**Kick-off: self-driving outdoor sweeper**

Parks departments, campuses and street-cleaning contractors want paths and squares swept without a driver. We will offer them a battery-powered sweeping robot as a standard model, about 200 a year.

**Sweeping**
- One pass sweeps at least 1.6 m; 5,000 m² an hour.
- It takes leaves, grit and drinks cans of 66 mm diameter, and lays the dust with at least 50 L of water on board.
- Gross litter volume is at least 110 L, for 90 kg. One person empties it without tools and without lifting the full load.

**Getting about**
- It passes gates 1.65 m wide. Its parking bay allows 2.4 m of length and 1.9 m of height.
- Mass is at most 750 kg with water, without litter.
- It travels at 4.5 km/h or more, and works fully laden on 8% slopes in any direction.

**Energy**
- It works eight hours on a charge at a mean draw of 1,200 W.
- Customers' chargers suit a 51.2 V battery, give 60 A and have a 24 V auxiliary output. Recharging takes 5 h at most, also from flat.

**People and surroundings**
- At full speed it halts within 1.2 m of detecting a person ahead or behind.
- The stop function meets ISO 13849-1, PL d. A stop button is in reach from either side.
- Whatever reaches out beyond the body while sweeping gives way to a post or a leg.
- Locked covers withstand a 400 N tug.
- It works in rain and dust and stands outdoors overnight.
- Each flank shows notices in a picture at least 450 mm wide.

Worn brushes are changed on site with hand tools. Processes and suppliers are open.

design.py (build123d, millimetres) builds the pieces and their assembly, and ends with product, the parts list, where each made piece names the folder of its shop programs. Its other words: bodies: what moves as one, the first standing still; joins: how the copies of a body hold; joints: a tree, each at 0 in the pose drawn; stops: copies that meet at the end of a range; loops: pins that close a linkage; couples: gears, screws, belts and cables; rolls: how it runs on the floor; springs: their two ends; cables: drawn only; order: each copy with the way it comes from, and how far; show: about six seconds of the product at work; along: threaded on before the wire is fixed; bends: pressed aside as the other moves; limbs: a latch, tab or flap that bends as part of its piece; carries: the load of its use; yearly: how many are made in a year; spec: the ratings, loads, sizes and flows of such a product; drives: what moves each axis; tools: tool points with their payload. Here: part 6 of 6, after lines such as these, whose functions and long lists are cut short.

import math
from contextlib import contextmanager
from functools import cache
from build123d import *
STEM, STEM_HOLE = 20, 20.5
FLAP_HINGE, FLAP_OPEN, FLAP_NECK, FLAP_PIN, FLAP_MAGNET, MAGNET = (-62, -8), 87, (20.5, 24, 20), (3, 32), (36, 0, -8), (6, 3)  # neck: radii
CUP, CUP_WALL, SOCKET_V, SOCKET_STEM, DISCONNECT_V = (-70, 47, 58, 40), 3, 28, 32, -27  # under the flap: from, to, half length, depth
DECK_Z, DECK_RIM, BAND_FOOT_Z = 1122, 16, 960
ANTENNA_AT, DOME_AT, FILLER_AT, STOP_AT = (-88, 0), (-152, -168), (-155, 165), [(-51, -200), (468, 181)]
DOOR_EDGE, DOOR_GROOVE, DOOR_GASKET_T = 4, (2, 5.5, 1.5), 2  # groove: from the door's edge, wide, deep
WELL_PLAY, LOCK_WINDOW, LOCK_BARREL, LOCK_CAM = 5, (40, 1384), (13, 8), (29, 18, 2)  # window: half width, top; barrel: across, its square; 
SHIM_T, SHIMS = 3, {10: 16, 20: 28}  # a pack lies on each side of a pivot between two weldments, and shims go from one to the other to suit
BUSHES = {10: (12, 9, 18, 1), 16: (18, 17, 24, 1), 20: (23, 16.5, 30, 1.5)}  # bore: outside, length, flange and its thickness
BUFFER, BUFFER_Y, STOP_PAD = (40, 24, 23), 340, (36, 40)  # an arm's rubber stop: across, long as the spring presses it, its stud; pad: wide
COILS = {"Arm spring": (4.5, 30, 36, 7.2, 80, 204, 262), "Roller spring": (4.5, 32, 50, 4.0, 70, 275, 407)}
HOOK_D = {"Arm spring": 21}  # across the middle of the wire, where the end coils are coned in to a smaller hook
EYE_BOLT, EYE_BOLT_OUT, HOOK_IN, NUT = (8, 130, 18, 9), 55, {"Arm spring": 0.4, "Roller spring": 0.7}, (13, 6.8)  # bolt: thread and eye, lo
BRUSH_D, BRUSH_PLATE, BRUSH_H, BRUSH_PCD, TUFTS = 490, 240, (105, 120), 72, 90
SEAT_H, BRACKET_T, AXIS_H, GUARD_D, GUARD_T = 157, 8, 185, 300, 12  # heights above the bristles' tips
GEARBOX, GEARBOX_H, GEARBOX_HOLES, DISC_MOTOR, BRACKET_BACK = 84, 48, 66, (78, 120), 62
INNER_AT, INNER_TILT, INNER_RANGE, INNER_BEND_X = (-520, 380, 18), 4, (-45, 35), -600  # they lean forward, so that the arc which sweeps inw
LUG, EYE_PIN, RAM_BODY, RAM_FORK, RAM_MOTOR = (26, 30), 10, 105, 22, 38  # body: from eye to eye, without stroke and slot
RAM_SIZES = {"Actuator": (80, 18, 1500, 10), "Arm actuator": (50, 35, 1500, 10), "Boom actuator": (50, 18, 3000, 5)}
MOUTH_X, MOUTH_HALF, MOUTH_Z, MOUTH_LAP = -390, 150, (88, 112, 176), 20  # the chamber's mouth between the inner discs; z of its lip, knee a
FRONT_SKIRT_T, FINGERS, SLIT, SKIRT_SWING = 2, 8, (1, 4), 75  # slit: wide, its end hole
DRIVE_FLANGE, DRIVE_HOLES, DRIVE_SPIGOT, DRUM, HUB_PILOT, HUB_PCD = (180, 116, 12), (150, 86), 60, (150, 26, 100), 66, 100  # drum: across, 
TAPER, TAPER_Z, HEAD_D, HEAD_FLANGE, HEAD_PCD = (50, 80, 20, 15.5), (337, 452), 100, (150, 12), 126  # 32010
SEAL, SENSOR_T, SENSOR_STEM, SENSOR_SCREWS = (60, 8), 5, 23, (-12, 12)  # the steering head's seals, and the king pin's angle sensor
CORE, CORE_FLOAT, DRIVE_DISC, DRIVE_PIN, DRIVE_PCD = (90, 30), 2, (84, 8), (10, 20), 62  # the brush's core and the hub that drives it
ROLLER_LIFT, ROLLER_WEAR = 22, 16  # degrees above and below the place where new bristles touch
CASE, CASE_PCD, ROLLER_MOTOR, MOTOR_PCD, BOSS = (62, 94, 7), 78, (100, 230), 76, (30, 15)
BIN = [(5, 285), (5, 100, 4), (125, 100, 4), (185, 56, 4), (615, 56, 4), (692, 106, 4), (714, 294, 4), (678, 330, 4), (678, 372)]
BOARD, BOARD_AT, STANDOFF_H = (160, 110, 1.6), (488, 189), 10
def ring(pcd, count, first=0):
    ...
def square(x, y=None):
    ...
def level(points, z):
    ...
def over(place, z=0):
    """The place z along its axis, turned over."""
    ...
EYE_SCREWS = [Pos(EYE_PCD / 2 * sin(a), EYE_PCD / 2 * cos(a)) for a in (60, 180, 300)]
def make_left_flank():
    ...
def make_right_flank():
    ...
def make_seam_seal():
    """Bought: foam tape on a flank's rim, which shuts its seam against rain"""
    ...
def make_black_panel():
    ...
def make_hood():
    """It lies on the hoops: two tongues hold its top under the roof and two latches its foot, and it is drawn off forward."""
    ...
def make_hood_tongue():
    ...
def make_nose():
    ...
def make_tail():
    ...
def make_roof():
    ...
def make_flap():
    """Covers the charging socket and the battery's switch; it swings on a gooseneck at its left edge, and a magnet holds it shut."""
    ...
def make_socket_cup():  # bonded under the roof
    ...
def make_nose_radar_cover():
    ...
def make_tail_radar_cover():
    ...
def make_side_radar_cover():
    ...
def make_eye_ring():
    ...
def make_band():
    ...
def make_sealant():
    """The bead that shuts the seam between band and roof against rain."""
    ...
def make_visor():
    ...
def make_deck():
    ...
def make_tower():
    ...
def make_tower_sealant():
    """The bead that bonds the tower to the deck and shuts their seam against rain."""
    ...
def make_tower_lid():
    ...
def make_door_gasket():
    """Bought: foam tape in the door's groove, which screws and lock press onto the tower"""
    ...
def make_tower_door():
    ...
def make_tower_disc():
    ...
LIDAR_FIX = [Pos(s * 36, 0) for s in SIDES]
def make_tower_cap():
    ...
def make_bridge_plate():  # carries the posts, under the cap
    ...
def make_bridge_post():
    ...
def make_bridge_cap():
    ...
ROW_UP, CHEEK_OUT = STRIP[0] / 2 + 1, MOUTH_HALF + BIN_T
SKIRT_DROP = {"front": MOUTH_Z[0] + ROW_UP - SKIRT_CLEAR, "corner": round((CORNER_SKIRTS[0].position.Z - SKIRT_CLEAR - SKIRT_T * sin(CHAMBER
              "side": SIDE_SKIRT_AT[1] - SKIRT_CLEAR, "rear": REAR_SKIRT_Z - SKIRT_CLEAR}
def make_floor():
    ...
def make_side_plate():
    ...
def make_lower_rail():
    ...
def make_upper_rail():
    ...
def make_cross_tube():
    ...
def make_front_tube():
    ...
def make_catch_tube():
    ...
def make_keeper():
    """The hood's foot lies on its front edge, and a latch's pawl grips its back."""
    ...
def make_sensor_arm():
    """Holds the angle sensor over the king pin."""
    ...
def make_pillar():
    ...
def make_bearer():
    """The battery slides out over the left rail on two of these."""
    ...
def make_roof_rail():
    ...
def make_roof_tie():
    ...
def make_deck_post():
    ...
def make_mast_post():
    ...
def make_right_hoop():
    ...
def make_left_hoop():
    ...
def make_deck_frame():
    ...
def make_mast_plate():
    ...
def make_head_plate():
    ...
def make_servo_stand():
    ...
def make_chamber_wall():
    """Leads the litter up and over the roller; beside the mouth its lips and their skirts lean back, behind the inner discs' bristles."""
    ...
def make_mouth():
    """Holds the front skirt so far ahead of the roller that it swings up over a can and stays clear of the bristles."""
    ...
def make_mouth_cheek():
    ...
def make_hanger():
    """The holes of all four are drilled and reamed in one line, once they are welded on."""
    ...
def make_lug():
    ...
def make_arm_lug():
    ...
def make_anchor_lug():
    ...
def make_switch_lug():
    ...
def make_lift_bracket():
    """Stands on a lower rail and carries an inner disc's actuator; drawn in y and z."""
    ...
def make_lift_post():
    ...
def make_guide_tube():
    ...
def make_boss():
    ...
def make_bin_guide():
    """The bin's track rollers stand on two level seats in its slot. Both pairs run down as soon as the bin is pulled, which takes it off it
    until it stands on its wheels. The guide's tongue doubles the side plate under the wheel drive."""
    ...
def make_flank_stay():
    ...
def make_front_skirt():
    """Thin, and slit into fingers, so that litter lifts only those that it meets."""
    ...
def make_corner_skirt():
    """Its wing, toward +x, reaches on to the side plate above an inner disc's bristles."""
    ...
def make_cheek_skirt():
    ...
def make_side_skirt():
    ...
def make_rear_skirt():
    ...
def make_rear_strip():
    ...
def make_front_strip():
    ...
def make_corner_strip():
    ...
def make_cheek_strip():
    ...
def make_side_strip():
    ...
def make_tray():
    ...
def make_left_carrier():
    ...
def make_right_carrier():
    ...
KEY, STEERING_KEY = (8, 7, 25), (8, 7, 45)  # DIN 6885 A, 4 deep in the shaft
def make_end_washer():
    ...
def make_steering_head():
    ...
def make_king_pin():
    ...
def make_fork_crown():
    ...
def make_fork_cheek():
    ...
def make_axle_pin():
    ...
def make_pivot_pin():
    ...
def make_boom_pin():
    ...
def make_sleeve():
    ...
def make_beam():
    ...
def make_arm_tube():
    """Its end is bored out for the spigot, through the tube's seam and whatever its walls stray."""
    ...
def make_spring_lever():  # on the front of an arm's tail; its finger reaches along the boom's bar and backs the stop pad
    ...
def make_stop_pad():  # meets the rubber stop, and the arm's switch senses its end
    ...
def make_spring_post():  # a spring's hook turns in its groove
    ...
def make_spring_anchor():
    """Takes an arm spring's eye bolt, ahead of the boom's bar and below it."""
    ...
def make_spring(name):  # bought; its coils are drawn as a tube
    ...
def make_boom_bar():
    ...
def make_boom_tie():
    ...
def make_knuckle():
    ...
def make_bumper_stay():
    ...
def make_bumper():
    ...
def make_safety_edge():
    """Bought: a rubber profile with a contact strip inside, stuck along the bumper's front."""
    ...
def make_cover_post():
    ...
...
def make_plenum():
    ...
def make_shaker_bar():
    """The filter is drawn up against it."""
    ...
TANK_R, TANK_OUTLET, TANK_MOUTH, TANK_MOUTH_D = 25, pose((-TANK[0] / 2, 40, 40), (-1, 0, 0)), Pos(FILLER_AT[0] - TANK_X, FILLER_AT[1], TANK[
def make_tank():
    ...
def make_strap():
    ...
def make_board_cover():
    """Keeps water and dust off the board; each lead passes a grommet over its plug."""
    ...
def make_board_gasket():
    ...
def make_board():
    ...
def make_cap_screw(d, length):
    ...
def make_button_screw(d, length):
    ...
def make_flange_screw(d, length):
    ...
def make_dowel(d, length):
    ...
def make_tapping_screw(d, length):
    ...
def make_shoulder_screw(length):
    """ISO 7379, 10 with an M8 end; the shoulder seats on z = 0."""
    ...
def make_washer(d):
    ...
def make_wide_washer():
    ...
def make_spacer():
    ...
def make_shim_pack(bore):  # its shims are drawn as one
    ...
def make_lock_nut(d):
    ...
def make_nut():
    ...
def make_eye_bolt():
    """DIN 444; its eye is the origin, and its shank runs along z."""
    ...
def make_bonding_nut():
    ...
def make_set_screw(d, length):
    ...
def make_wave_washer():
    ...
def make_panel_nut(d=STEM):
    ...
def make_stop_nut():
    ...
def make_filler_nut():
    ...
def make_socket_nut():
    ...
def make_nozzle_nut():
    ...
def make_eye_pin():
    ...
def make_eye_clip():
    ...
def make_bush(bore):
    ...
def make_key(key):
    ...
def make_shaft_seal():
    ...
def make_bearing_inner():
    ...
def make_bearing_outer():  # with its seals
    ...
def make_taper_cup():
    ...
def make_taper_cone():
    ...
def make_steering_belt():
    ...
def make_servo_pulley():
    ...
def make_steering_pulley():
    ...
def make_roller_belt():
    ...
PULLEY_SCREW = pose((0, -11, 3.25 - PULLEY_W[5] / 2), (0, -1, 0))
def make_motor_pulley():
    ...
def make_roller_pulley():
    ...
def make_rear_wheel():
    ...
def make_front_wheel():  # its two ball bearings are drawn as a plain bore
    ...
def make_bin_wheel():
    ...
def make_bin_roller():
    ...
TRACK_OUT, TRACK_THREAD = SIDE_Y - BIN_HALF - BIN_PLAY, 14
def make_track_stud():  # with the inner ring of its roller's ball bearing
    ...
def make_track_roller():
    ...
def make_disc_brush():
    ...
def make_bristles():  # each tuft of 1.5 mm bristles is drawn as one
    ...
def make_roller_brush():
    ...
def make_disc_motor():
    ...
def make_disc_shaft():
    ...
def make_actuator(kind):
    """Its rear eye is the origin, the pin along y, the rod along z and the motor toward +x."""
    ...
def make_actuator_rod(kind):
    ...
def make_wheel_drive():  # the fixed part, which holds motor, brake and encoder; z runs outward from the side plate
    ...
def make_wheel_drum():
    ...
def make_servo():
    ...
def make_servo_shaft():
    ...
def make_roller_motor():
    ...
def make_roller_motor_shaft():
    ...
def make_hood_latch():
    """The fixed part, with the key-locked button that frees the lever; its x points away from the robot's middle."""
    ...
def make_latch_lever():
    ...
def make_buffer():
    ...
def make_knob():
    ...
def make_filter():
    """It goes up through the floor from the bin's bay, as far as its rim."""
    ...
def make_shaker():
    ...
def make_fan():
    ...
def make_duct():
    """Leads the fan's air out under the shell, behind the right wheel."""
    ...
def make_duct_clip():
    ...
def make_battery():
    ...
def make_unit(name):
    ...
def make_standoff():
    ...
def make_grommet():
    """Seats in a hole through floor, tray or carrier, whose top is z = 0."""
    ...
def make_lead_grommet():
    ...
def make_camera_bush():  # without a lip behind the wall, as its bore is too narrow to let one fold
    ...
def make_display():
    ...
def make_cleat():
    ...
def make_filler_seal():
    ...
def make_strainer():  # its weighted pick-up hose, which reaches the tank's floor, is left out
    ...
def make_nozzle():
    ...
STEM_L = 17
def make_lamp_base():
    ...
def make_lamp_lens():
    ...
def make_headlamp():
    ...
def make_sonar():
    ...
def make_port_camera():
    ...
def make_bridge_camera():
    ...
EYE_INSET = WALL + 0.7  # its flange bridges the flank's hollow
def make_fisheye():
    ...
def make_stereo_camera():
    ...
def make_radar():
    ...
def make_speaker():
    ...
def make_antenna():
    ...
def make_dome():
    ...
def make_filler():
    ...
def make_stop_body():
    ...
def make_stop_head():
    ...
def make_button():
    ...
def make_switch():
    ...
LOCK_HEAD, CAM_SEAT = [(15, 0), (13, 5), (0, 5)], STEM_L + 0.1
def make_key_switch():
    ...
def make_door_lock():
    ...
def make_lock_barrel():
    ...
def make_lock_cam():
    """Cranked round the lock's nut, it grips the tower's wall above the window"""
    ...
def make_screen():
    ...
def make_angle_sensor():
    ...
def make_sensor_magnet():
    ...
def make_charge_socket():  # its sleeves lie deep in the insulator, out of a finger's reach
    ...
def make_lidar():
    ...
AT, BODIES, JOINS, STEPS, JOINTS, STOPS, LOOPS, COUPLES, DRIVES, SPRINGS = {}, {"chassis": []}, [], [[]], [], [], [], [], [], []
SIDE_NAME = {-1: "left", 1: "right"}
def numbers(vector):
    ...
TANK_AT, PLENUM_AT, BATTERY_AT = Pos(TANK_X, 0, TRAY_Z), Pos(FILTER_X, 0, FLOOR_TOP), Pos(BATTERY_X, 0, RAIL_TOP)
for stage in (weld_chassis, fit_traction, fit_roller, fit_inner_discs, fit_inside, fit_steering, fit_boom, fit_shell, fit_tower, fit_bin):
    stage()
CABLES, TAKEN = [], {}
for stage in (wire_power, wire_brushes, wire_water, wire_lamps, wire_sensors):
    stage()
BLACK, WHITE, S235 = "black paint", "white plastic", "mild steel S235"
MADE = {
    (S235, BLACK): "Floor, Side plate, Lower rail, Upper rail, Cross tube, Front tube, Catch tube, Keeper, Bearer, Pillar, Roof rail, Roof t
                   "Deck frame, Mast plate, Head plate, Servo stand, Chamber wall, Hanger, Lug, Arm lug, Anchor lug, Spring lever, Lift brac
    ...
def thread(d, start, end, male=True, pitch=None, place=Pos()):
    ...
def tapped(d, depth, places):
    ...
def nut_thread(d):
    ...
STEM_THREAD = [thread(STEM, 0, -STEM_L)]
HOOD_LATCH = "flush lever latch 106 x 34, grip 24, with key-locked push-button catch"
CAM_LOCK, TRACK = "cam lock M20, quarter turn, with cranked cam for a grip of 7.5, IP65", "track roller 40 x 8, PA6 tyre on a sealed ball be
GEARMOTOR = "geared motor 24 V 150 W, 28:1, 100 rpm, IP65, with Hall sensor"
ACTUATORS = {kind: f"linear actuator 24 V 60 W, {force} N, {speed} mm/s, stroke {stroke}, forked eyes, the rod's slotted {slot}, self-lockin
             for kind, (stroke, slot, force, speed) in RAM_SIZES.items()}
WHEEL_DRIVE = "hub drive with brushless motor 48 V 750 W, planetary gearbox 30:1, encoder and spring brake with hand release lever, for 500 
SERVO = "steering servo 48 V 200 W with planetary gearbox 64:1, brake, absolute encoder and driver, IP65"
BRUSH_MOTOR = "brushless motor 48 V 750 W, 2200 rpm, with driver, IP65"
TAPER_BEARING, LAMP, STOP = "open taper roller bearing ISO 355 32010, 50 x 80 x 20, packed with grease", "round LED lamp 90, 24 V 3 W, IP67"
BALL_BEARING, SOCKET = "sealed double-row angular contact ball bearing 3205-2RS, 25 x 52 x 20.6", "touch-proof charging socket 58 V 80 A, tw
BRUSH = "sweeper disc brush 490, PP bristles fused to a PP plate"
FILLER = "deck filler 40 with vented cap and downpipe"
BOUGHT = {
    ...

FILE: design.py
    **{f"Shim pack {bore}": (f"shim rings DIN 988 {bore} x {SHIMS[bore]}, of 0.5 and 1, {SHIM_T} in all", "steel", "bright steel", grams) for bore, grams in zip(SHIMS, (2.9, 7))},
    "Eye bolt": (f"eye bolt DIN 444 M8 x {EYE_BOLT[1]}, threaded to the head, 8.8", "steel", "black steel", 56, [thread(8, 14, EYE_BOLT[1])]),
    "Track stud": (TRACK, "steel", "zinc steel", 20, [thread(8, 0, -TRACK_THREAD)]), "Track roller": (TRACK, "PA6", "black plastic", 22),
    "Drive pin": ("ISO2338 10x20",), "Flap pin": ("knurled pin 3 x 32, stainless A2, for plastics", "stainless steel 304", "stainless steel", 2), "Magnet": ("MAGNET 6x3",),
    "Bonding nut": ("bonding fastener M4, nut on a round base of 16", "stainless steel 304", "stainless steel", 2.5, [thread(4, 0, 4.4, False)]),
    "Wave washer": ("wave spring washer 10 x 16 x 0.3, for 10 mm shaft, free height 3.2, 40 N", "spring steel", "bright steel", 0.3),
    "Bearing inner ring": (BALL_BEARING, "bearing steel 100Cr6", "ground steel", 76), "Bearing outer ring": (BALL_BEARING, "bearing steel 100Cr6", "ground steel", 104),
    "Taper cup": (TAPER_BEARING, "bearing steel 100Cr6", "ground steel", 120), "Taper cone": (TAPER_BEARING, "bearing steel 100Cr6", "ground steel", 250),
    "Eye pin": ("clevis pin 10 x 26 with groove", "stainless steel 304", "stainless steel", 19),
    **{name: (f"parallel key DIN6885 A 8 x 7 x {key[2]}, steel C45", "steel C45", "bright steel", grams) for name, key, grams in (("Key", KEY, 10), ("Steering key", STEERING_KEY, 19))},
    "Shaft seal": ("radial shaft seal 60 x 80 x 8 with dust lip, DIN 3760 AS", "rubber NBR", "black rubber", 30),
    **{name: (f"extension spring with {f'coned ends and hooks of {HOOK_D[name]}' if name in HOOK_D else 'hooks'}, wire {wire}, outside {outside}, {coils} coils, free length {free}, {rate} N/mm, initial tension {tension} N",
              "spring steel", "black steel", grams)
       for (name, (wire, outside, coils, rate, tension, free, _)), grams in zip(COILS.items(), (370, 560))},
    **{f"Flange screw M5x{length}": (f"flanged button head screw M5 x {length}, ISO 7380-2", "stainless steel 304", "black steel", 1.4 + 0.12 * length, [thread(5, 0, -length)]) for length in (10, 20, 25)},
    **{f"Bush {bore}": (f"flanged composite bush {bore} x {size[0]} x {size[1]}, flange {size[2]}", "mild steel strip with sintered bronze and PTFE lining", "tin-plated steel", grams)
       for (bore, size), grams in zip(BUSHES.items(), (3.2, 8.2, 15.8))},
    **{f"Shoulder screw {length}": (f"shoulder screw 10 x {length}, M8, ISO 7379, 12.9", "alloy steel", "blackened steel", 14 + 0.6 * length, [thread(8, 0, -13)]) for length in (10, 16, 30)},
    "Panel nut": ("panel nut M20 x 1.5", "PA6", "black plastic", 2, nut_thread(STEM)),
    "Nozzle nut": ("panel nut M10", "stainless steel 304", "black steel", 7, nut_thread(EYE_PIN)),
    "Grommet": ("push-in grommet for a 30 hole in sheet of 5", "rubber EPDM", "black rubber", 4),
    "Lead grommet": ("push-in grommet for a 9 hole and a lead of 5", "rubber EPDM", "black rubber", 0.5),
    "Camera bush": ("flanged rubber bush for a 9 hole and a lead of 3", "rubber EPDM", "black rubber", 0.5),
    "Seam seal": ("self-adhesive EPDM foam tape, 2 thick", "foam", "black foam", 6),
    "Cleat": ("split cable cleat with rubber inserts for leads of 4 to 7", "PA6", "black plastic", 24),
    "Sealant": ("black MS polymer sealant", "rubber", "black rubber", 35), "Tower sealant": ("white MS polymer sealant", "rubber", "white rubber", 9),
    "Door gasket": (f"self-adhesive EPDM foam tape, {DOOR_GASKET_T} thick, 5 wide", "foam", "black foam", 2),
    "Hood latch": (HOOD_LATCH, "zinc", "stainless steel", 85), "Latch lever": (HOOD_LATCH, "zinc", "stainless steel", 30),
    "Buffer": (f"rubber buffer {BUFFER[0]} x 25, 70 Shore A, on a steel base with an M8 x {BUFFER[2]} stud", "rubber NR", "black rubber", 60, [thread(8, 0, -BUFFER[2])]),
    "Knob": ("star knob 40, M8x20 stud, DIN 6336", "PA6", "black plastic", 28, [thread(8, 0, -20)]),
    "Standoff": ("hexagon standoff M3 x 10, male and female", "brass", "brass", 2, [thread(3, 0, -5), thread(3, STANDOFF_H, 3, False)]),
    "Steering belt": ("timing belt round-tooth 8 mm, 36 wide, endless, 640 long, 80 teeth, polyurethane with carbon cords", "TPU", "black rubber", 108),
    "Roller belt": ("timing belt round-tooth 5 mm, 15 wide, endless, 825 long, 165 teeth", "rubber", "black rubber", 45),
    "Servo pulley": ("timing pulley 8M for a belt of 36, 22 teeth, bore 20, keyway", "steel", "steel", 640),
    "Steering pulley": ("timing pulley 8M for a belt of 36, 56 teeth, hub 60, bore 25, keyway", "steel C45", "blackened steel", 2700),
    "Motor pulley": ("timing pulley HTD 5M, 20 teeth, bore 12, keyway", "steel", "steel", 110, tapped(4, 5, [PULLEY_SCREW])),
    "Roller pulley": ("timing pulley HTD 5M, 80 teeth, bore 25, keyway", "aluminium", "aluminium", 400),
    "Rear wheel": ("solid block-tread wheel 300 x 80 on a steel rim, 500 kg", "steel", "black rubber", 6800),
    "Front wheel": ("solid wheel 250 x 80 on an aluminium centre with sealed ball bearings, bore 20, 500 kg", "aluminium", "black rubber", 3400),
    "Bin wheel": ("nylon wheel 85 x 28, bore 10", "PA6", "black plastic", 130), "Bin roller": ("nylon roller 50 x 30, bore 10", "PA6", "black plastic", 62),
    "Disc brush": (BRUSH, "PP", "black plastic", 600), "Bristles": (BRUSH, "PP", "black plastic", 500),
    "Roller brush": ("sweeper roller brush 300 x 590, PP bristles in a core with four drive holes at each end", "PP", "black plastic", 4200),
    "Disc motor": (GEARMOTOR, "aluminium", BLACK, 3900, tapped(6, 15, [over(p) for p in level(square(GEARBOX_HOLES), SEAT_H)])),
    "Disc shaft": (GEARMOTOR, "steel", "steel", 230, tapped(8, 20, [over(Pos(), BRUSH_H[1] + 0.2)])),
    **{kind: (ACTUATORS[kind], "aluminium", "polished aluminium", 950) for kind in RAM_SIZES}, **{f"{kind} rod": (ACTUATORS[kind], "stainless steel 304", "chrome", 300) for kind in RAM_SIZES},
    "Wheel drive": (WHEEL_DRIVE, "steel", "grey paint", 8500), "Wheel drum": (WHEEL_DRIVE, "steel", "grey paint", 4500, tapped(8, 18, level(ring(HUB_PCD, 5), DRUM[2]))),
    "Servo": (SERVO, "aluminium", BLACK, 4300), "Servo shaft": (SERVO, "steel", "steel", 290, tapped(8, 20, [over(Pos(), TAPER_Z[1] + 0.2)])),
    "Roller motor": (BRUSH_MOTOR, "aluminium", BLACK, 6200, tapped(6, 12, [over(p) for p in level(ring(MOTOR_PCD, 4, 45), -ARM_IN)])),
    "Roller motor shaft": (BRUSH_MOTOR, "steel", "steel", 120),
    "Filter": ("pleated polyester panel filter 240 x 360 x 60, 3 m2, with rim and gasket", "PET", "#d8d2c0 plastic", 1400),
    "Shaker": ("vibration motor 24 V 30 W", "aluminium", "grey paint", 650),
    "Fan": ("centrifugal blower 48 V 350 W, brushless, with driver, IP54", "aluminium", "grey paint", 3600),
    "Duct": ("flexible air hose 60", "TPU", "grey plastic", 260), "Duct clip": ("worm-drive hose clip 50 to 70", "stainless steel 304", "stainless steel", 24),
    "Battery": ("LiFePO4 battery 51.2 V 230 Ah in a steel case, with protection board, thermistors and CAN, IP65", "steel", "dark grey paint", 110000),
    "Computer": ("fanless navigation computer 12 V 60 W with inertial unit, amplifier and camera inputs, IP65", "aluminium", "black anodised aluminium", 2900),
    "Traction controller": ("two-channel brushless traction controller 48 V, 60 A a channel, with precharge, brake outputs, interlock and sensor inputs and CAN, IP65", "aluminium", "aluminium", 1700),
    "Brush driver": ("ten-channel motor driver 24 V, 15 A a channel, with current limits and CAN, IP65", "aluminium", "aluminium", 1300),
    "Router": ("cellular router and RTK satellite receiver 12 V 8 W, IP65", "aluminium", "black anodised aluminium", 450),
    "Converter 24 V": ("DC converter 48 V to 24 V, 60 A, fused, IP67", "aluminium", "aluminium", 1500),
    "Converter 12 V": ("isolated DC converter 48 V to 12 V and 24 V, 300 W, fused, with remote on input and low-voltage cut-off, IP67", "aluminium", "aluminium", 700),
    **dict.fromkeys(("Contactor", "Second contactor"), ("sealed contactor 200 A with mirror contact, coil 24 V 6 W", "PA6", "black plastic", 430)),
    "Safety relay": ("safety relay 24 V 3 W, PL d, with inputs for a two-channel stop, a safety edge, three sensors and muting, monitored reset and feedback loop, IP65", "PA6", "yellow plastic", 300),
    "Safety edge": ("safety edge 18 x 12 with 8.2 kohm end resistor, self-adhesive, IP67", "rubber EPDM", "black rubber", 190),
    "Charge relay": ("sealed relay 58 V 100 A with auxiliary contact, coil 24 V 4 W", "PA6", "black plastic", 260),
    "Branch fuses": ("two-way fuse holder 58 V with fuses of 80 and 10 A, IP67", "PA6", "black plastic", 130),
    "Minus bar": ("covered busbar 250 A, five ways", "PA6", "black plastic", 190),
    "Main fuse": ("fuse holder with 150 A fuse, 80 V", "PA6", "black plastic", 180),
    "Fuse box": ("four-way distribution box 58 V for plus, minus and CAN, with fuses of 40, 40, 10 and 10 A, IP67", "PA6", "black plastic", 160),
    "Disconnect": ("battery disconnect switch 250 A with removable key, IP67", "PA6", "red plastic", 250),
    "Pump": ("diaphragm pump 24 V 14 W, 4 bar, with pressure switch", "PP", "black plastic", 900),
    "Water valve": ("solenoid valve 24 V 5 W, normally shut", "brass", "black plastic", 220),
    "Filler seal": ("push-in rubber pipe seal for a 46 hole and a pipe of 40", "rubber EPDM", "black rubber", 5),
    "Strainer": ("push-in rubber tank outlet for a 20 hole, with strainer", "rubber EPDM", "black rubber", 15),
    "Nozzle": ("flat spray nozzle with M10 bulkhead stem", "stainless steel 304", "black plastic", 30, [thread(EYE_PIN, 0, -16)]),
    "Display": ("outdoor LCD monitor 24 inch, picture 531 x 299, case 600 x 320, 12 V 35 W", "aluminium", "#1b1c1f plastic", 5200),
    "Screen": ("touch screen 7 inch, 12 V 4 W, IP65", "glass", "#2a2c30 plastic", 220),
    "Lamp base": (LAMP, "PC", "black plastic", 70, STEM_THREAD),
    "Amber lens": (LAMP, "PC", "#e08a14 plastic", 40), "Red lens": (LAMP, "PC", "#6e1216 plastic", 40), "Clear lens": (LAMP, "PC", "#9a9ea2 plastic", 40),
    "Headlamp": ("round LED headlamp 94, 24 V 6 W, IP67", "PC", "#d4d6d8 plastic", 120, STEM_THREAD),
    "Sonar": ("ultrasonic sensor 12 V 0.5 W, IP67", "PC", WHITE, 25, STEM_THREAD),
    "Port camera": ("wide-angle camera 12 V 1.5 W, IP67", "aluminium", "black plastic", 60, STEM_THREAD),
    "Bridge camera": ("dome camera 12 V 1.5 W, IP67", "aluminium", "black plastic", 70),
    "Fisheye": ("fisheye camera 12 V 2 W, IP67", "aluminium", "black plastic", 160, tapped(4, 6, [p * Pos(0, 0, -EYE_INSET) for p in EYE_SCREWS])),
    "Stereo camera": ("stereo camera 12 V 4 W", "aluminium", "black plastic", 380),
    "Radar": ("77 GHz radar module 12 V 2.5 W, with two stop outputs for a set zone", "PC", "black plastic", 55),
    "Speaker": ("loudspeaker 84, 4 ohm 10 W, waterproof", "steel", "black plastic", 160),
    "Antenna": ("satellite survey antenna 142", "ASA", WHITE, 380, STEM_THREAD),
    "Dome": ("cellular and WLAN dome aerial", "ASA", WHITE, 110, STEM_THREAD),
    "Filler": (FILLER, "PP", WHITE, 130, [thread(40, 0, -20)]), "Filler nut": (FILLER, "PP", WHITE, 6, nut_thread(40)),
    "Stop body": (STOP, "PA6", WHITE, 40, [thread(22, 0, -20)]), "Stop head": (STOP, "PA6", "#d81e1e plastic", 14), "Stop nut": (STOP, "PA6", "grey plastic", 4, nut_thread(22)),
    "Button": ("push button 24 V, IP67", "stainless steel 304", "black plastic", 20, STEM_THREAD),
    **dict.fromkeys(("Bin switch", "Hood switch", "Arm switch"), ("inductive safety switch 24 V, range 15, two outputs, IP67", "stainless steel 304", "black plastic", 45, STEM_THREAD)),
    "Key switch": ("two-pole key switch 60 V, IP65", "zinc", "chrome", 45, STEM_THREAD),
    "Door lock": (CAM_LOCK, "zinc", "chrome", 34, STEM_THREAD), "Lock barrel": (CAM_LOCK, "zinc", "chrome", 18, [thread(5, 0.1 - CAM_SEAT - LOCK_CAM[2], -7, False)]), "Lock cam": (CAM_LOCK, "steel", "zinc steel", 11),
    "Charge socket": (SOCKET, "PA6", "black plastic", 110, [thread(SOCKET_STEM, 0, -STEM_L)]), "Socket nut": (SOCKET, "PA6", "black plastic", 4, nut_thread(SOCKET_STEM)),
    "Angle sensor": ("contactless absolute angle sensor 24 V, IP67", "stainless steel 304", "black plastic", 60, [thread(STEM, 0, -SENSOR_STEM)]),
    "Sensor magnet": ("diametral magnet 12 x 3", "steel", "nickel", 2.5),
    "Lidar": ("16-line lidar 12 V 10 W, IP67", "aluminium", "#1230b8 plastic", 850, tapped(5, 10, [over(p) for p in LIDAR_FIX])),
}
STANDARDS = {"Cap": "ISO4762", "Button": "ISO7380", "Set": "ISO4026", "Tapping": "TAPPING"}
PIECES = {name: {"folder": name.lower().replace(" ", "_"), "material": material, "finish": finish} for (material, finish), names in MADE.items() for name in names.split(", ")}
PIECES |= {name: dict(zip(("bought", "material", "finish", "grams", "threads"), entry)) for name, entry in BOUGHT.items()}
PIECES |= {name: {"bought": f"{STANDARDS[name.split()[0]]} {name.split()[-1]}", "finish": "black steel"} for name in AT if name not in PIECES}
for name in ("Steering belt", "Roller belt", "Wave washer", "Bristles", "Duct"):
    PIECES[name]["flexible"] = True

if __name__ == "__main__":
    built = cache(lambda make, *sizes: make(*sizes))
    assembly = Compound(children=[
        *[place * built(make_floor) for place in AT["Floor"]],  # Floor
        *[place * built(make_lower_rail) for place in AT["Lower rail"]],  # Lower rail
        *[place * built(make_front_tube) for place in AT["Front tube"]],  # Front tube
        *[place * built(make_cross_tube) for place in AT["Cross tube"]],  # Cross tube
        *[place * built(make_bearer) for place in AT["Bearer"]],  # Bearer
        *[place * built(make_boss) for place in AT["Boss"]],  # Boss
        *[place * built(make_head_plate) for place in AT["Head plate"]],  # Head plate
        *[place * built(make_lug) for place in AT["Lug"]],  # Lug
        *[place * built(make_lift_bracket) for place in AT["Lift bracket"]],  # Lift bracket
        *[place * built(make_guide_tube) for place in AT["Guide tube"]],  # Guide tube
        *[place * built(make_servo_stand) for place in AT["Servo stand"]],  # Servo stand
        *[place * built(make_lift_post) for place in AT["Lift post"]],  # Lift post
        *[place * built(make_hanger) for place in AT["Hanger"]],  # Hanger
        *[place * built(make_side_plate) for place in AT["Side plate"]],  # Side plate
        *[place * built(make_pivot_boss) for place in AT["Pivot boss"]],  # Pivot boss
        *[place * built(make_spring_bracket) for place in AT["Spring bracket"]],  # Spring bracket

        *[place * built(make_bin_guide) for place in AT["Bin guide"]],  # Bin guide
        *[place * built(make_flank_stay) for place in AT["Flank stay"]],  # Flank stay
        *[place * built(make_chamber_wall) for place in AT["Chamber wall"]],  # Chamber wall
        *[place * built(make_mouth) for place in AT["Mouth"]],  # Mouth
        *[place * built(make_mouth_cheek) for place in AT["Mouth cheek"]],  # Mouth cheek
        *[place * built(make_pillar) for place in AT["Pillar"]],  # Pillar
        *[place * built(make_upper_rail) for place in AT["Upper rail"]],  # Upper rail
        *[place * built(make_left_hoop) for place in AT["Left hoop"]],  # Left hoop
        *[place * built(make_right_hoop) for place in AT["Right hoop"]],  # Right hoop
        *[place * built(make_catch_tube) for place in AT["Catch tube"]],  # Catch tube
        *[place * built(make_keeper) for place in AT["Keeper"]],  # Keeper
        *[place * built(make_switch_lug) for place in AT["Switch lug"]],  # Switch lug
        *[place * built(make_roof_rail) for place in AT["Roof rail"]],  # Roof rail
        *[place * built(make_roof_tie) for place in AT["Roof tie"]],  # Roof tie
        *[place * built(make_deck_post) for place in AT["Deck post"]],  # Deck post
        *[place * built(make_deck_frame) for place in AT["Deck frame"]],  # Deck frame
        *[place * built(make_mast_post) for place in AT["Mast post"]],  # Mast post
        *[place * built(make_mast_plate) for place in AT["Mast plate"]],  # Mast plate
        *[place * built(make_bush, 16) for place in AT["Bush 16"]],  # Bush 16
        *[place * built(make_bin_seal) for place in AT["Bin seal"]],  # Bin seal
        *[place * built(make_switch) for place in AT["Bin switch"]],  # Bin switch
        *[place * built(make_switch) for place in AT["Hood switch"]],  # Hood switch
        *[place * built(make_panel_nut) for place in AT["Panel nut"]],  # Panel nut
        *[place * built(make_cleat) for place in AT["Cleat"]],  # Cleat
        *[place * built(make_cap_screw, 4, 30) for place in AT["Cap screw M4x30"]],  # Cap screw M4x30
        *[place * built(make_front_skirt) for place in AT["Front skirt"]],  # Front skirt
        *[place * built(make_front_strip) for place in AT["Front strip"]],  # Front strip
        *[place * built(make_button_screw, 5, 16) for place in AT["Button screw M5x16"]],  # Button screw M5x16
        *[place * built(make_lock_nut, 5) for place in AT["Lock nut"]],  # Lock nut
        *[place * built(make_corner_skirt) for place in AT["Corner skirt"]],  # Corner skirt
        *[place * built(make_corner_strip) for place in AT["Corner strip"]],  # Corner strip
        *[place * built(make_cheek_skirt) for place in AT["Cheek skirt"]],  # Cheek skirt
        *[place * built(make_cheek_strip) for place in AT["Cheek strip"]],  # Cheek strip
        *[place * built(make_side_skirt) for place in AT["Side skirt"]],  # Side skirt
        *[place * built(make_side_strip) for place in AT["Side strip"]],  # Side strip
        *[place * built(make_wheel_drive) for place in AT["Wheel drive"]],  # Wheel drive
        *[place * built(make_wheel_drum) for place in AT["Wheel drum"]],  # Wheel drum
        *[place * built(make_cap_screw, 10, 30) for place in AT["Cap screw M10x30"]],  # Cap screw M10x30
        *[place * built(make_rear_wheel) for place in AT["Rear wheel"]],  # Rear wheel
        *[place * built(make_cap_screw, 8, 20) for place in AT["Cap screw M8x20"]],  # Cap screw M8x20
        *[place * built(make_roller_tie) for place in AT["Roller tie"]],  # Roller tie
        *[place * built(make_motor_arm) for place in AT["Motor arm"]],  # Motor arm
        *[place * built(make_lift_arm) for place in AT["Lift arm"]],  # Lift arm
        *[place * built(make_guard_post) for place in AT["Guard post"]],  # Guard post
        *[place * built(make_spring_post) for place in AT["Spring post"]],  # Spring post
        *[place * built(make_bush, 10) for place in AT["Bush 10"]],  # Bush 10
        *[place * built(make_roller_motor) for place in AT["Roller motor"]],  # Roller motor
        *[place * built(make_roller_motor_shaft) for place in AT["Roller motor shaft"]],  # Roller motor shaft
        *[place * built(make_washer, 6) for place in AT["Washer 6"]],  # Washer 6
        *[place * built(make_cap_screw, 6, 16) for place in AT["Cap screw M6x16"]],  # Cap screw M6x16
        *[place * built(make_shoulder_screw, 10) for place in AT["Shoulder screw 10"]],  # Shoulder screw 10
        *[place * built(make_shim_pack, 10) for place in AT["Shim pack 10"]],  # Shim pack 10
        *[place * built(make_shoulder_screw, 16) for place in AT["Shoulder screw 16"]],  # Shoulder screw 16
        *[place * built(make_bearing_case) for place in AT["Bearing case"]],  # Bearing case
        *[place * built(make_bearing_inner) for place in AT["Bearing inner ring"]],  # Bearing inner ring
        *[place * built(make_bearing_outer) for place in AT["Bearing outer ring"]],  # Bearing outer ring
        *[place * built(make_button_screw, 8, 16) for place in AT["Button screw M8x16"]],  # Button screw M8x16
        *[place * built(make_roller_shaft) for place in AT["Roller shaft"]],  # Roller shaft
        *[place * built(make_dowel, *DRIVE_PIN) for place in AT["Drive pin"]],  # Drive pin
        *[place * built(make_key, KEY) for place in AT["Key"]],  # Key
        *[place * built(make_roller_pulley) for place in AT["Roller pulley"]],  # Roller pulley
        *[place * built(make_motor_pulley) for place in AT["Motor pulley"]],  # Motor pulley
        *[place * built(make_set_screw, 4, 5) for place in AT["Set screw M4x5"]],  # Set screw M4x5
        *[place * built(make_end_washer) for place in AT["End washer"]],  # End washer
        *[place * built(make_roller_belt) for place in AT["Roller belt"]],  # Roller belt
        *[place * built(make_belt_guard) for place in AT["Belt guard"]],  # Belt guard
        *[place * built(make_button_screw, 6, 16) for place in AT["Button screw M6x16"]],  # Button screw M6x16
        *[place * built(make_roller_brush) for place in AT["Roller brush"]],  # Roller brush
        *[place * built(make_idler_shaft) for place in AT["Idler shaft"]],  # Idler shaft
        *[place * built(make_knob) for place in AT["Knob"]],  # Knob
        *[place * built(make_actuator, "Actuator") for place in AT["Actuator"]],  # Actuator
        *[place * built(make_actuator_rod, "Actuator") for place in AT["Actuator rod"]],  # Actuator rod
        *[place * built(make_eye_pin) for place in AT["Eye pin"]],  # Eye pin
        *[place * built(make_eye_clip) for place in AT["Eye clip"]],  # Eye clip
        *[place * built(make_eye_bolt) for place in AT["Eye bolt"]],  # Eye bolt
        *[place * built(make_nut) for place in AT["Nut"]],  # Nut
        *[place * built(make_spring, "Roller spring") for place in AT["Roller spring"]],  # Roller spring
        *[place * built(make_left_carriage) for place in AT["Left carriage"]],  # Left carriage
        *[place * built(make_steady_rod) for place in AT["Steady rod"]],  # Steady rod
        *[place * built(make_guide_rod) for place in AT["Guide rod"]],  # Guide rod
        *[place * built(make_disc_motor) for place in AT["Disc motor"]],  # Disc motor
        *[place * built(make_disc_shaft) for place in AT["Disc shaft"]],  # Disc shaft
        *[place * built(make_button_screw, 6, 20) for place in AT["Button screw M6x20"]],  # Button screw M6x20
        *[place * built(make_disc_hub) for place in AT["Disc hub"]],  # Disc hub
        *[place * built(make_disc_brush) for place in AT["Disc brush"]],  # Disc brush
        *[place * built(make_bristles) for place in AT["Bristles"]],  # Bristles
        *[place * built(make_cap_screw, 6, 25) for place in AT["Cap screw M6x25"]],  # Cap screw M6x25
        *[place * built(make_right_carriage) for place in AT["Right carriage"]],  # Right carriage
        *[place * built(make_grommet) for place in AT["Grommet"]],  # Grommet
        *[place * built(make_battery) for place in AT["Battery"]],  # Battery
        *[place * built(make_cap_screw, 8, 16) for place in AT["Cap screw M8x16"]],  # Cap screw M8x16
        *[place * built(make_shaker_bar) for place in AT["Shaker bar"]],  # Shaker bar
        *[place * built(make_button_screw, 5, 10) for place in AT["Button screw M5x10"]],  # Button screw M5x10
        *[place * built(make_shaker) for place in AT["Shaker"]],  # Shaker
        *[place * built(make_button_screw, 5, 8) for place in AT["Button screw M5x8"]],  # Button screw M5x8
        *[place * built(make_plenum) for place in AT["Plenum"]],  # Plenum
        *[place * built(make_bonding_nut) for place in AT["Bonding nut"]],  # Bonding nut
        *[place * built(make_fan) for place in AT["Fan"]],  # Fan
        *[place * built(make_button_screw, 4, 12) for place in AT["Button screw M4x12"]],  # Button screw M4x12
        *[place * built(make_unit, "Main fuse") for place in AT["Main fuse"]],  # Main fuse
        *[place * built(make_unit, "Contactor") for place in AT["Contactor"]],  # Contactor
        *[place * built(make_unit, "Second contactor") for place in AT["Second contactor"]],  # Second contactor
        *[place * built(make_unit, "Branch fuses") for place in AT["Branch fuses"]],  # Branch fuses
        *[place * built(make_unit, "Charge relay") for place in AT["Charge relay"]],  # Charge relay
        *[place * built(make_unit, "Pump") for place in AT["Pump"]],  # Pump
        *[place * built(make_unit, "Water valve") for place in AT["Water valve"]],  # Water valve
        *[place * built(make_duct) for place in AT["Duct"]],  # Duct
        *[place * built(make_duct_clip) for place in AT["Duct clip"]],  # Duct clip
        *[place * built(make_filter) for place in AT["Filter"]],  # Filter
        *[place * built(make_tray) for place in AT["Tray"]],  # Tray
        *[place * built(make_tank) for place in AT["Tank"]],  # Tank
        *[place * built(make_strainer) for place in AT["Strainer"]],  # Strainer
        *[place * built(make_filler_seal) for place in AT["Filler seal"]],  # Filler seal
        *[place * built(make_strap) for place in AT["Strap"]],  # Strap
        *[place * built(make_unit, "Computer") for place in AT["Computer"]],  # Computer
        *[place * built(make_unit, "Traction controller") for place in AT["Traction controller"]],  # Traction controller
        *[place * built(make_unit, "Brush driver") for place in AT["Brush driver"]],  # Brush driver
        *[place * built(make_unit, "Router") for place in AT["Router"]],  # Router
        *[place * built(make_unit, "Converter 24 V") for place in AT["Converter 24 V"]],  # Converter 24 V
        *[place * built(make_unit, "Converter 12 V") for place in AT["Converter 12 V"]],  # Converter 12 V
        *[place * built(make_unit, "Safety relay") for place in AT["Safety relay"]],  # Safety relay
        *[place * built(make_unit, "Minus bar") for place in AT["Minus bar"]],  # Minus bar
        *[place * built(make_unit, "Fuse box") for place in AT["Fuse box"]],  # Fuse box
        *[place * built(make_standoff) for place in AT["Standoff"]],  # Standoff
        *[place * built(make_board) for place in AT["Board"]],  # Board
        *[place * built(make_cap_screw, 3, 6) for place in AT["Cap screw M3x6"]],  # Cap screw M3x6
        *[place * built(make_board_gasket) for place in AT["Board gasket"]],  # Board gasket
        *[place * built(make_board_cover) for place in AT["Board cover"]],  # Board cover
        *[place * built(make_lead_grommet) for place in AT["Lead grommet"]],  # Lead grommet
        *[place * built(make_button_screw, 5, 12) for place in AT["Button screw M5x12"]],  # Button screw M5x12
        *[place * built(make_left_carrier) for place in AT["Left carrier"]],  # Left carrier
        *[place * built(make_display) for place in AT["Display"]],  # Display
        *[place * built(make_right_carrier) for place in AT["Right carrier"]],  # Right carrier
        *[place * built(make_steering_head) for place in AT["Steering head"]],  # Steering head
        *[place * built(make_taper_cup) for place in AT["Taper cup"]],  # Taper cup
        *[place * built(make_taper_cone) for place in AT["Taper cone"]],  # Taper cone
        *[place * built(make_shaft_seal) for place in AT["Shaft seal"]],  # Shaft seal
        *[place * built(make_fork_crown) for place in AT["Fork crown"]],  # Fork crown
        *[place * built(make_king_pin) for place in AT["King pin"]],  # King pin
        *[place * built(make_fork_cheek) for place in AT["Fork cheek"]],  # Fork cheek
        *[place * built(make_front_wheel) for place in AT["Front wheel"]],  # Front wheel
        *[place * built(make_axle_pin) for place in AT["Axle pin"]],  # Axle pin
        *[place * built(make_key, STEERING_KEY) for place in AT["Steering key"]],  # Steering key
        *[place * built(make_steering_pulley) for place in AT["Steering pulley"]],  # Steering pulley
        *[place * built(make_sensor_magnet) for place in AT["Sensor magnet"]],  # Sensor magnet
        *[place * built(make_servo) for place in AT["Servo"]],  # Servo
        *[place * built(make_servo_shaft) for place in AT["Servo shaft"]],  # Servo shaft
        *[place * built(make_servo_pulley) for place in AT["Servo pulley"]],  # Servo pulley
        *[place * built(make_steering_belt) for place in AT["Steering belt"]],  # Steering belt
        *[place * built(make_sensor_arm) for place in AT["Sensor arm"]],  # Sensor arm
        *[place * built(make_angle_sensor) for place in AT["Angle sensor"]],  # Angle sensor
        *[place * built(make_cap_screw, 5, 30) for place in AT["Cap screw M5x30"]],  # Cap screw M5x30
        *[place * built(make_boom_bar) for place in AT["Boom bar"]],  # Boom bar
        *[place * built(make_beam) for place in AT["Beam"]],  # Beam
        *[place * built(make_sleeve) for place in AT["Sleeve"]],  # Sleeve
        *[place * built(make_boom_tie) for place in AT["Boom tie"]],  # Boom tie
        *[place * built(make_anchor_lug) for place in AT["Anchor lug"]],  # Anchor lug
        *[place * built(make_spring_anchor) for place in AT["Spring anchor"]],  # Spring anchor
        *[place * built(make_switch) for place in AT["Arm switch"]],  # Arm switch
        *[place * built(make_buffer) for place in AT["Buffer"]],  # Buffer
        *[place * built(make_knuckle) for place in AT["Knuckle"]],  # Knuckle
        *[place * built(make_cover_post) for place in AT["Cover post"]],  # Cover post
        *[place * built(make_bumper_stay) for place in AT["Bumper stay"]],  # Bumper stay
        *[place * built(make_bumper) for place in AT["Bumper"]],  # Bumper
        *[place * built(make_safety_edge) for place in AT["Safety edge"]],  # Safety edge
        *[place * built(make_bush, 20) for place in AT["Bush 20"]],  # Bush 20
        *[place * built(make_nozzle) for place in AT["Nozzle"]],  # Nozzle
        *[place * built(make_nozzle_nut) for place in AT["Nozzle nut"]],  # Nozzle nut
        *[place * built(make_actuator, "Boom actuator") for place in AT["Boom actuator"]],  # Boom actuator
        *[place * built(make_actuator_rod, "Boom actuator") for place in AT["Boom actuator rod"]],  # Boom actuator rod
        *[place * built(make_pivot_pin) for place in AT["Pivot pin"]],  # Pivot pin
        *[place * built(make_shim_pack, 20) for place in AT["Shim pack 20"]],  # Shim pack 20
        *[place * built(make_boom_pin) for place in AT["Boom pin"]],  # Boom pin
        *[place * built(make_arm_tube) for place in AT["Arm tube"]],  # Arm tube
        *[place * built(make_arm_lug) for place in AT["Arm lug"]],  # Arm lug
        *[place * built(make_spring_lever) for place in AT["Spring lever"]],  # Spring lever
        *[place * built(make_stop_pad) for place in AT["Stop pad"]],  # Stop pad
        *[place * built(make_actuator, "Arm actuator") for place in AT["Arm actuator"]],  # Arm actuator
        *[place * built(make_actuator_rod, "Arm actuator") for place in AT["Arm actuator rod"]],  # Arm actuator rod
        *[place * built(make_spring, "Arm spring") for place in AT["Arm spring"]],  # Arm spring
        *[place * built(make_head_bracket) for place in AT["Head bracket"]],  # Head bracket
        *[place * built(make_gusset) for place in AT["Gusset"]],  # Gusset
        *[place * built(make_spigot) for place in AT["Spigot"]],  # Spigot
        *[place * built(make_guard_ring) for place in AT["Guard ring"]],  # Guard ring
        *[place * built(make_spacer) for place in AT["Spacer"]],  # Spacer
        *[place * built(make_wide_washer) for place in AT["Wide washer"]],  # Wide washer
        *[place * built(make_button_screw, 6, 30) for place in AT["Button screw M6x30"]],  # Button screw M6x30
        *[place * built(make_boom_cover) for place in AT["Boom cover"]],  # Boom cover
        *[place * built(make_band) for place in AT["Band"]],  # Band
        *[place * built(make_socket_cup) for place in AT["Socket cup"]],  # Socket cup
        *[place * built(make_charge_socket) for place in AT["Charge socket"]],  # Charge socket
        *[place * built(make_socket_nut) for place in AT["Socket nut"]],  # Socket nut
        *[place * built(make_dowel, *MAGNET) for place in AT["Magnet"]],  # Magnet
        *[place * built(make_flap) for place in AT["Flap"]],  # Flap
        *[place * built(make_dowel, *FLAP_PIN) for place in AT["Flap pin"]],  # Flap pin
        *[place * built(make_roof) for place in AT["Roof"]],  # Roof
        *[place * built(make_flange_screw, 5, 10) for place in AT["Flange screw M5x10"]],  # Flange screw M5x10
        *[place * built(make_unit, "Disconnect") for place in AT["Disconnect"]],  # Disconnect
        *[place * built(make_sealant) for place in AT["Sealant"]],  # Sealant
        *[place * built(make_tail) for place in AT["Tail"]],  # Tail
        *[place * built(make_lamp_base) for place in AT["Lamp base"]],  # Lamp base
        *[place * built(make_lamp_lens) for place in AT["Red lens"]],  # Red lens
        *[place * built(make_lamp_lens) for place in AT["Amber lens"]],  # Amber lens
        *[place * built(make_lamp_lens) for place in AT["Clear lens"]],  # Clear lens
        *[place * built(make_tail_radar_cover) for place in AT["Tail radar cover"]],  # Tail radar cover
        *[place * built(make_radar) for place in AT["Radar"]],  # Radar
        *[place * built(make_tapping_screw, 4.2, 13) for place in AT["Tapping screw 4.2x13"]],  # Tapping screw 4.2x13
        *[place * built(make_speaker) for place in AT["Speaker"]],  # Speaker
        *[place * built(make_nose) for place in AT["Nose"]],  # Nose
        *[place * built(make_hood) for place in AT["Hood"]],  # Hood
        *[place * built(make_hood_tongue) for place in AT["Hood tongue"]],  # Hood tongue
        *[place * built(make_headlamp) for place in AT["Headlamp"]],  # Headlamp
        *[place * built(make_nose_radar_cover) for place in AT["Nose radar cover"]],  # Nose radar cover
        *[place * built(make_hood_latch) for place in AT["Hood latch"]],  # Hood latch
        *[place * built(make_latch_lever) for place in AT["Latch lever"]],  # Latch lever
        *[place * built(make_left_flank) for place in AT["Left flank"]],  # Left flank
        *[place * built(make_seam_seal) for place in AT["Seam seal"]],  # Seam seal
        *[place * built(make_sonar) for place in AT["Sonar"]],  # Sonar
        *[place * built(make_fisheye) for place in AT["Fisheye"]],  # Fisheye
        *[place * built(make_eye_ring) for place in AT["Eye ring"]],  # Eye ring
        *[place * built(make_button_screw, 4, 16) for place in AT["Button screw M4x16"]],  # Button screw M4x16
        *[place * built(make_washer, 8) for place in AT["Washer 8"]],  # Washer 8
        *[place * built(make_black_panel) for place in AT["Black panel"]],  # Black panel
        *[place * built(make_side_radar_cover) for place in AT["Side radar cover"]],  # Side radar cover
        *[place * built(make_tapping_screw, 4.2, 19) for place in AT["Tapping screw 4.2x19"]],  # Tapping screw 4.2x19
        *[place * built(make_flange_screw, 5, 25) for place in AT["Flange screw M5x25"]],  # Flange screw M5x25
        *[place * built(make_flange_screw, 5, 20) for place in AT["Flange screw M5x20"]],  # Flange screw M5x20
        *[place * built(make_right_flank) for place in AT["Right flank"]],  # Right flank
        *[place * built(make_port_camera) for place in AT["Port camera"]],  # Port camera
        *[place * built(make_stereo_camera) for place in AT["Stereo camera"]],  # Stereo camera
        *[place * built(make_visor) for place in AT["Visor"]],  # Visor
        *[place * built(make_deck) for place in AT["Deck"]],  # Deck
        *[place * built(make_antenna) for place in AT["Antenna"]],  # Antenna
        *[place * built(make_dome) for place in AT["Dome"]],  # Dome
        *[place * built(make_filler) for place in AT["Filler"]],  # Filler
        *[place * built(make_filler_nut) for place in AT["Filler nut"]],  # Filler nut
        *[place * built(make_stop_body) for place in AT["Stop body"]],  # Stop body
        *[place * built(make_stop_head) for place in AT["Stop head"]],  # Stop head
        *[place * built(make_stop_nut) for place in AT["Stop nut"]],  # Stop nut
        *[place * built(make_tower) for place in AT["Tower"]],  # Tower
        *[place * built(make_tower_disc) for place in AT["Tower disc"]],  # Tower disc
        *[place * built(make_tower_lid) for place in AT["Tower lid"]],  # Tower lid
        *[place * built(make_tower_door) for place in AT["Tower door"]],  # Tower door
        *[place * built(make_screen) for place in AT["Screen"]],  # Screen
        *[place * built(make_button) for place in AT["Button"]],  # Button
        *[place * built(make_door_lock) for place in AT["Door lock"]],  # Door lock
        *[place * built(make_lock_barrel) for place in AT["Lock barrel"]],  # Lock barrel
        *[place * built(make_lock_cam) for place in AT["Lock cam"]],  # Lock cam
        *[place * built(make_key_switch) for place in AT["Key switch"]],  # Key switch
        *[place * built(make_door_gasket) for place in AT["Door gasket"]],  # Door gasket
        *[place * built(make_tower_sealant) for place in AT["Tower sealant"]],  # Tower sealant
        *[place * built(make_tower_cap) for place in AT["Tower cap"]],  # Tower cap
        *[place * built(make_camera_bush) for place in AT["Camera bush"]],  # Camera bush
        *[place * built(make_lidar) for place in AT["Lidar"]],  # Lidar
        *[place * built(make_cap_screw, 5, 12) for place in AT["Cap screw M5x12"]],  # Cap screw M5x12
        *[place * built(make_bridge_post) for place in AT["Bridge post"]],  # Bridge post
        *[place * built(make_bridge_plate) for place in AT["Bridge plate"]],  # Bridge plate
        *[place * built(make_cap_screw, 5, 45) for place in AT["Cap screw M5x45"]],  # Cap screw M5x45
        *[place * built(make_bridge_cap) for place in AT["Bridge cap"]],  # Bridge cap
        *[place * built(make_bridge_camera) for place in AT["Bridge camera"]],  # Bridge camera
        *[place * built(make_cap_screw, 4, 60) for place in AT["Cap screw M4x60"]],  # Cap screw M4x60
        *[place * built(make_bin_shell) for place in AT["Bin shell"]],  # Bin shell
        *[place * built(make_handle) for place in AT["Handle"]],  # Handle
        *[place * built(make_handle_plate) for place in AT["Handle plate"]],  # Handle plate
        *[place * built(make_bin_side) for place in AT["Bin side"]],  # Bin side
        *[place * built(make_bin_rim) for place in AT["Bin rim"]],  # Bin rim
        *[place * built(make_track_stud) for place in AT["Track stud"]],  # Track stud
        *[place * built(make_track_roller) for place in AT["Track roller"]],  # Track roller
        *[place * built(make_lock_nut, 8) for place in AT["Stud nut"]],  # Stud nut
        *[place * built(make_bin_wheel) for place in AT["Bin wheel"]],  # Bin wheel
        *[place * built(make_shoulder_screw, 30) for place in AT["Shoulder screw 30"]],  # Shoulder screw 30
        *[place * built(make_bin_roller) for place in AT["Bin roller"]],  # Bin roller
        *[place * built(make_rear_skirt) for place in AT["Rear skirt"]],  # Rear skirt
        *[place * built(make_rear_strip) for place in AT["Rear strip"]],  # Rear strip
        *[place * built(make_wave_washer) for place in AT["Wave washer"]],  # Wave washer
        *[place * built(make_latch) for place in AT["Latch"]],  # Latch
    ])

DISCS = [f"{side} {where} disc" for where in ("front", "inner") for side in SIDE_NAME.values()]
LOWERED = {"boom": -2.7, "roller lift": -ROLLER_LIFT}  # at work the bristles are bent some 10 mm further onto the floor
FOLDED = {"left arm": 30, "right arm": 30}


def sweeping(turns):
    """The discs turn so as to throw litter inward; the roller throws it over into the bin."""
    return {**{name: 360 * turns * (1 if "right" in name else -1) for name in DISCS}, "roller": 1080 * turns}


product = {
    "name": "Autonomous four-brush sweeper",
    "yearly": 200,
    "pieces": PIECES,
    "bodies": BODIES,
    "joins": JOINS,
    "joints": JOINTS,
    "stops": STOPS,
    "loops": LOOPS,
    "couples": COUPLES,
    "drives": DRIVES,
    "springs": SPRINGS,
    "limbs": [{"name": "front skirt", "of": "Front skirt-1", "box": [[-MOUTH_HALF, -SKIRT_DROP["front"] - 1, -1], [MOUTH_HALF, -ROW_UP, FRONT_SKIRT_T + 1]],
               "at": [MOUTH_X, 0, MOUTH_Z[0]], "axis": [0, -1, 0], "range": [0, SKIRT_SWING]}],  # so far a can of 66 lifts its fingers
    "bends": [["Bristles-3", "Bristles-1"], ["Bristles-4", "Bristles-2"]],  # folded right in, the front discs' bristles comb through the inner ones'
    "rolls": {"along": [-1, 0, 0], "wheels": [["left wheel", "Rear wheel-1"], ["right wheel", "Rear wheel-2"], ["front wheel", "Front wheel-1"]]},
    "cables": CABLES,
    "order": STEPS[0],
    "show": [{"move": {**LOWERED, **sweeping(1)}, "seconds": 1, "steady": True},
             {"move": {"roll": 700, **sweeping(4)}, "seconds": 2, "steady": True},
             {"move": {"boom": 11, "roller lift": 0, "left inner lift": INNER_RANGE[1], "right inner lift": INNER_RANGE[1], "steering": 45}, "seconds": 1},
             {"move": {"left inner lift": 0, "right inner lift": 0, "steering": 0}, "seconds": 0.6},
             {"move": FOLDED, "seconds": 1},
             {"move": {"left arm": 0, "right arm": 0}, "seconds": 0.8}],
    "carries": [{"on": ["Bin shell-1"], "newtons": 900}, {"on": ["Tank-1"], "newtons": 600}],
    "tools": [{"on": "Bin shell-1", "at": [(BIN[0][0] + BIN_BACK) / 2, 0, (BIN[3][1] + BIN_TOP) / 2], "payload_kg": 90}],
    "spec": {"grams": 600000, "size": [2100, 1860, 1700], "volts": 51.2, "watts": 1200, "run_hours": 8,
             "flows": [{"of": "water", "bar": 0, "in": [*FILLER_AT, DECK_Z], "out": numbers((TANK_AT * TANK_OUTLET * Pos(0, 0, 18)).position), "bore": 7}]},
}
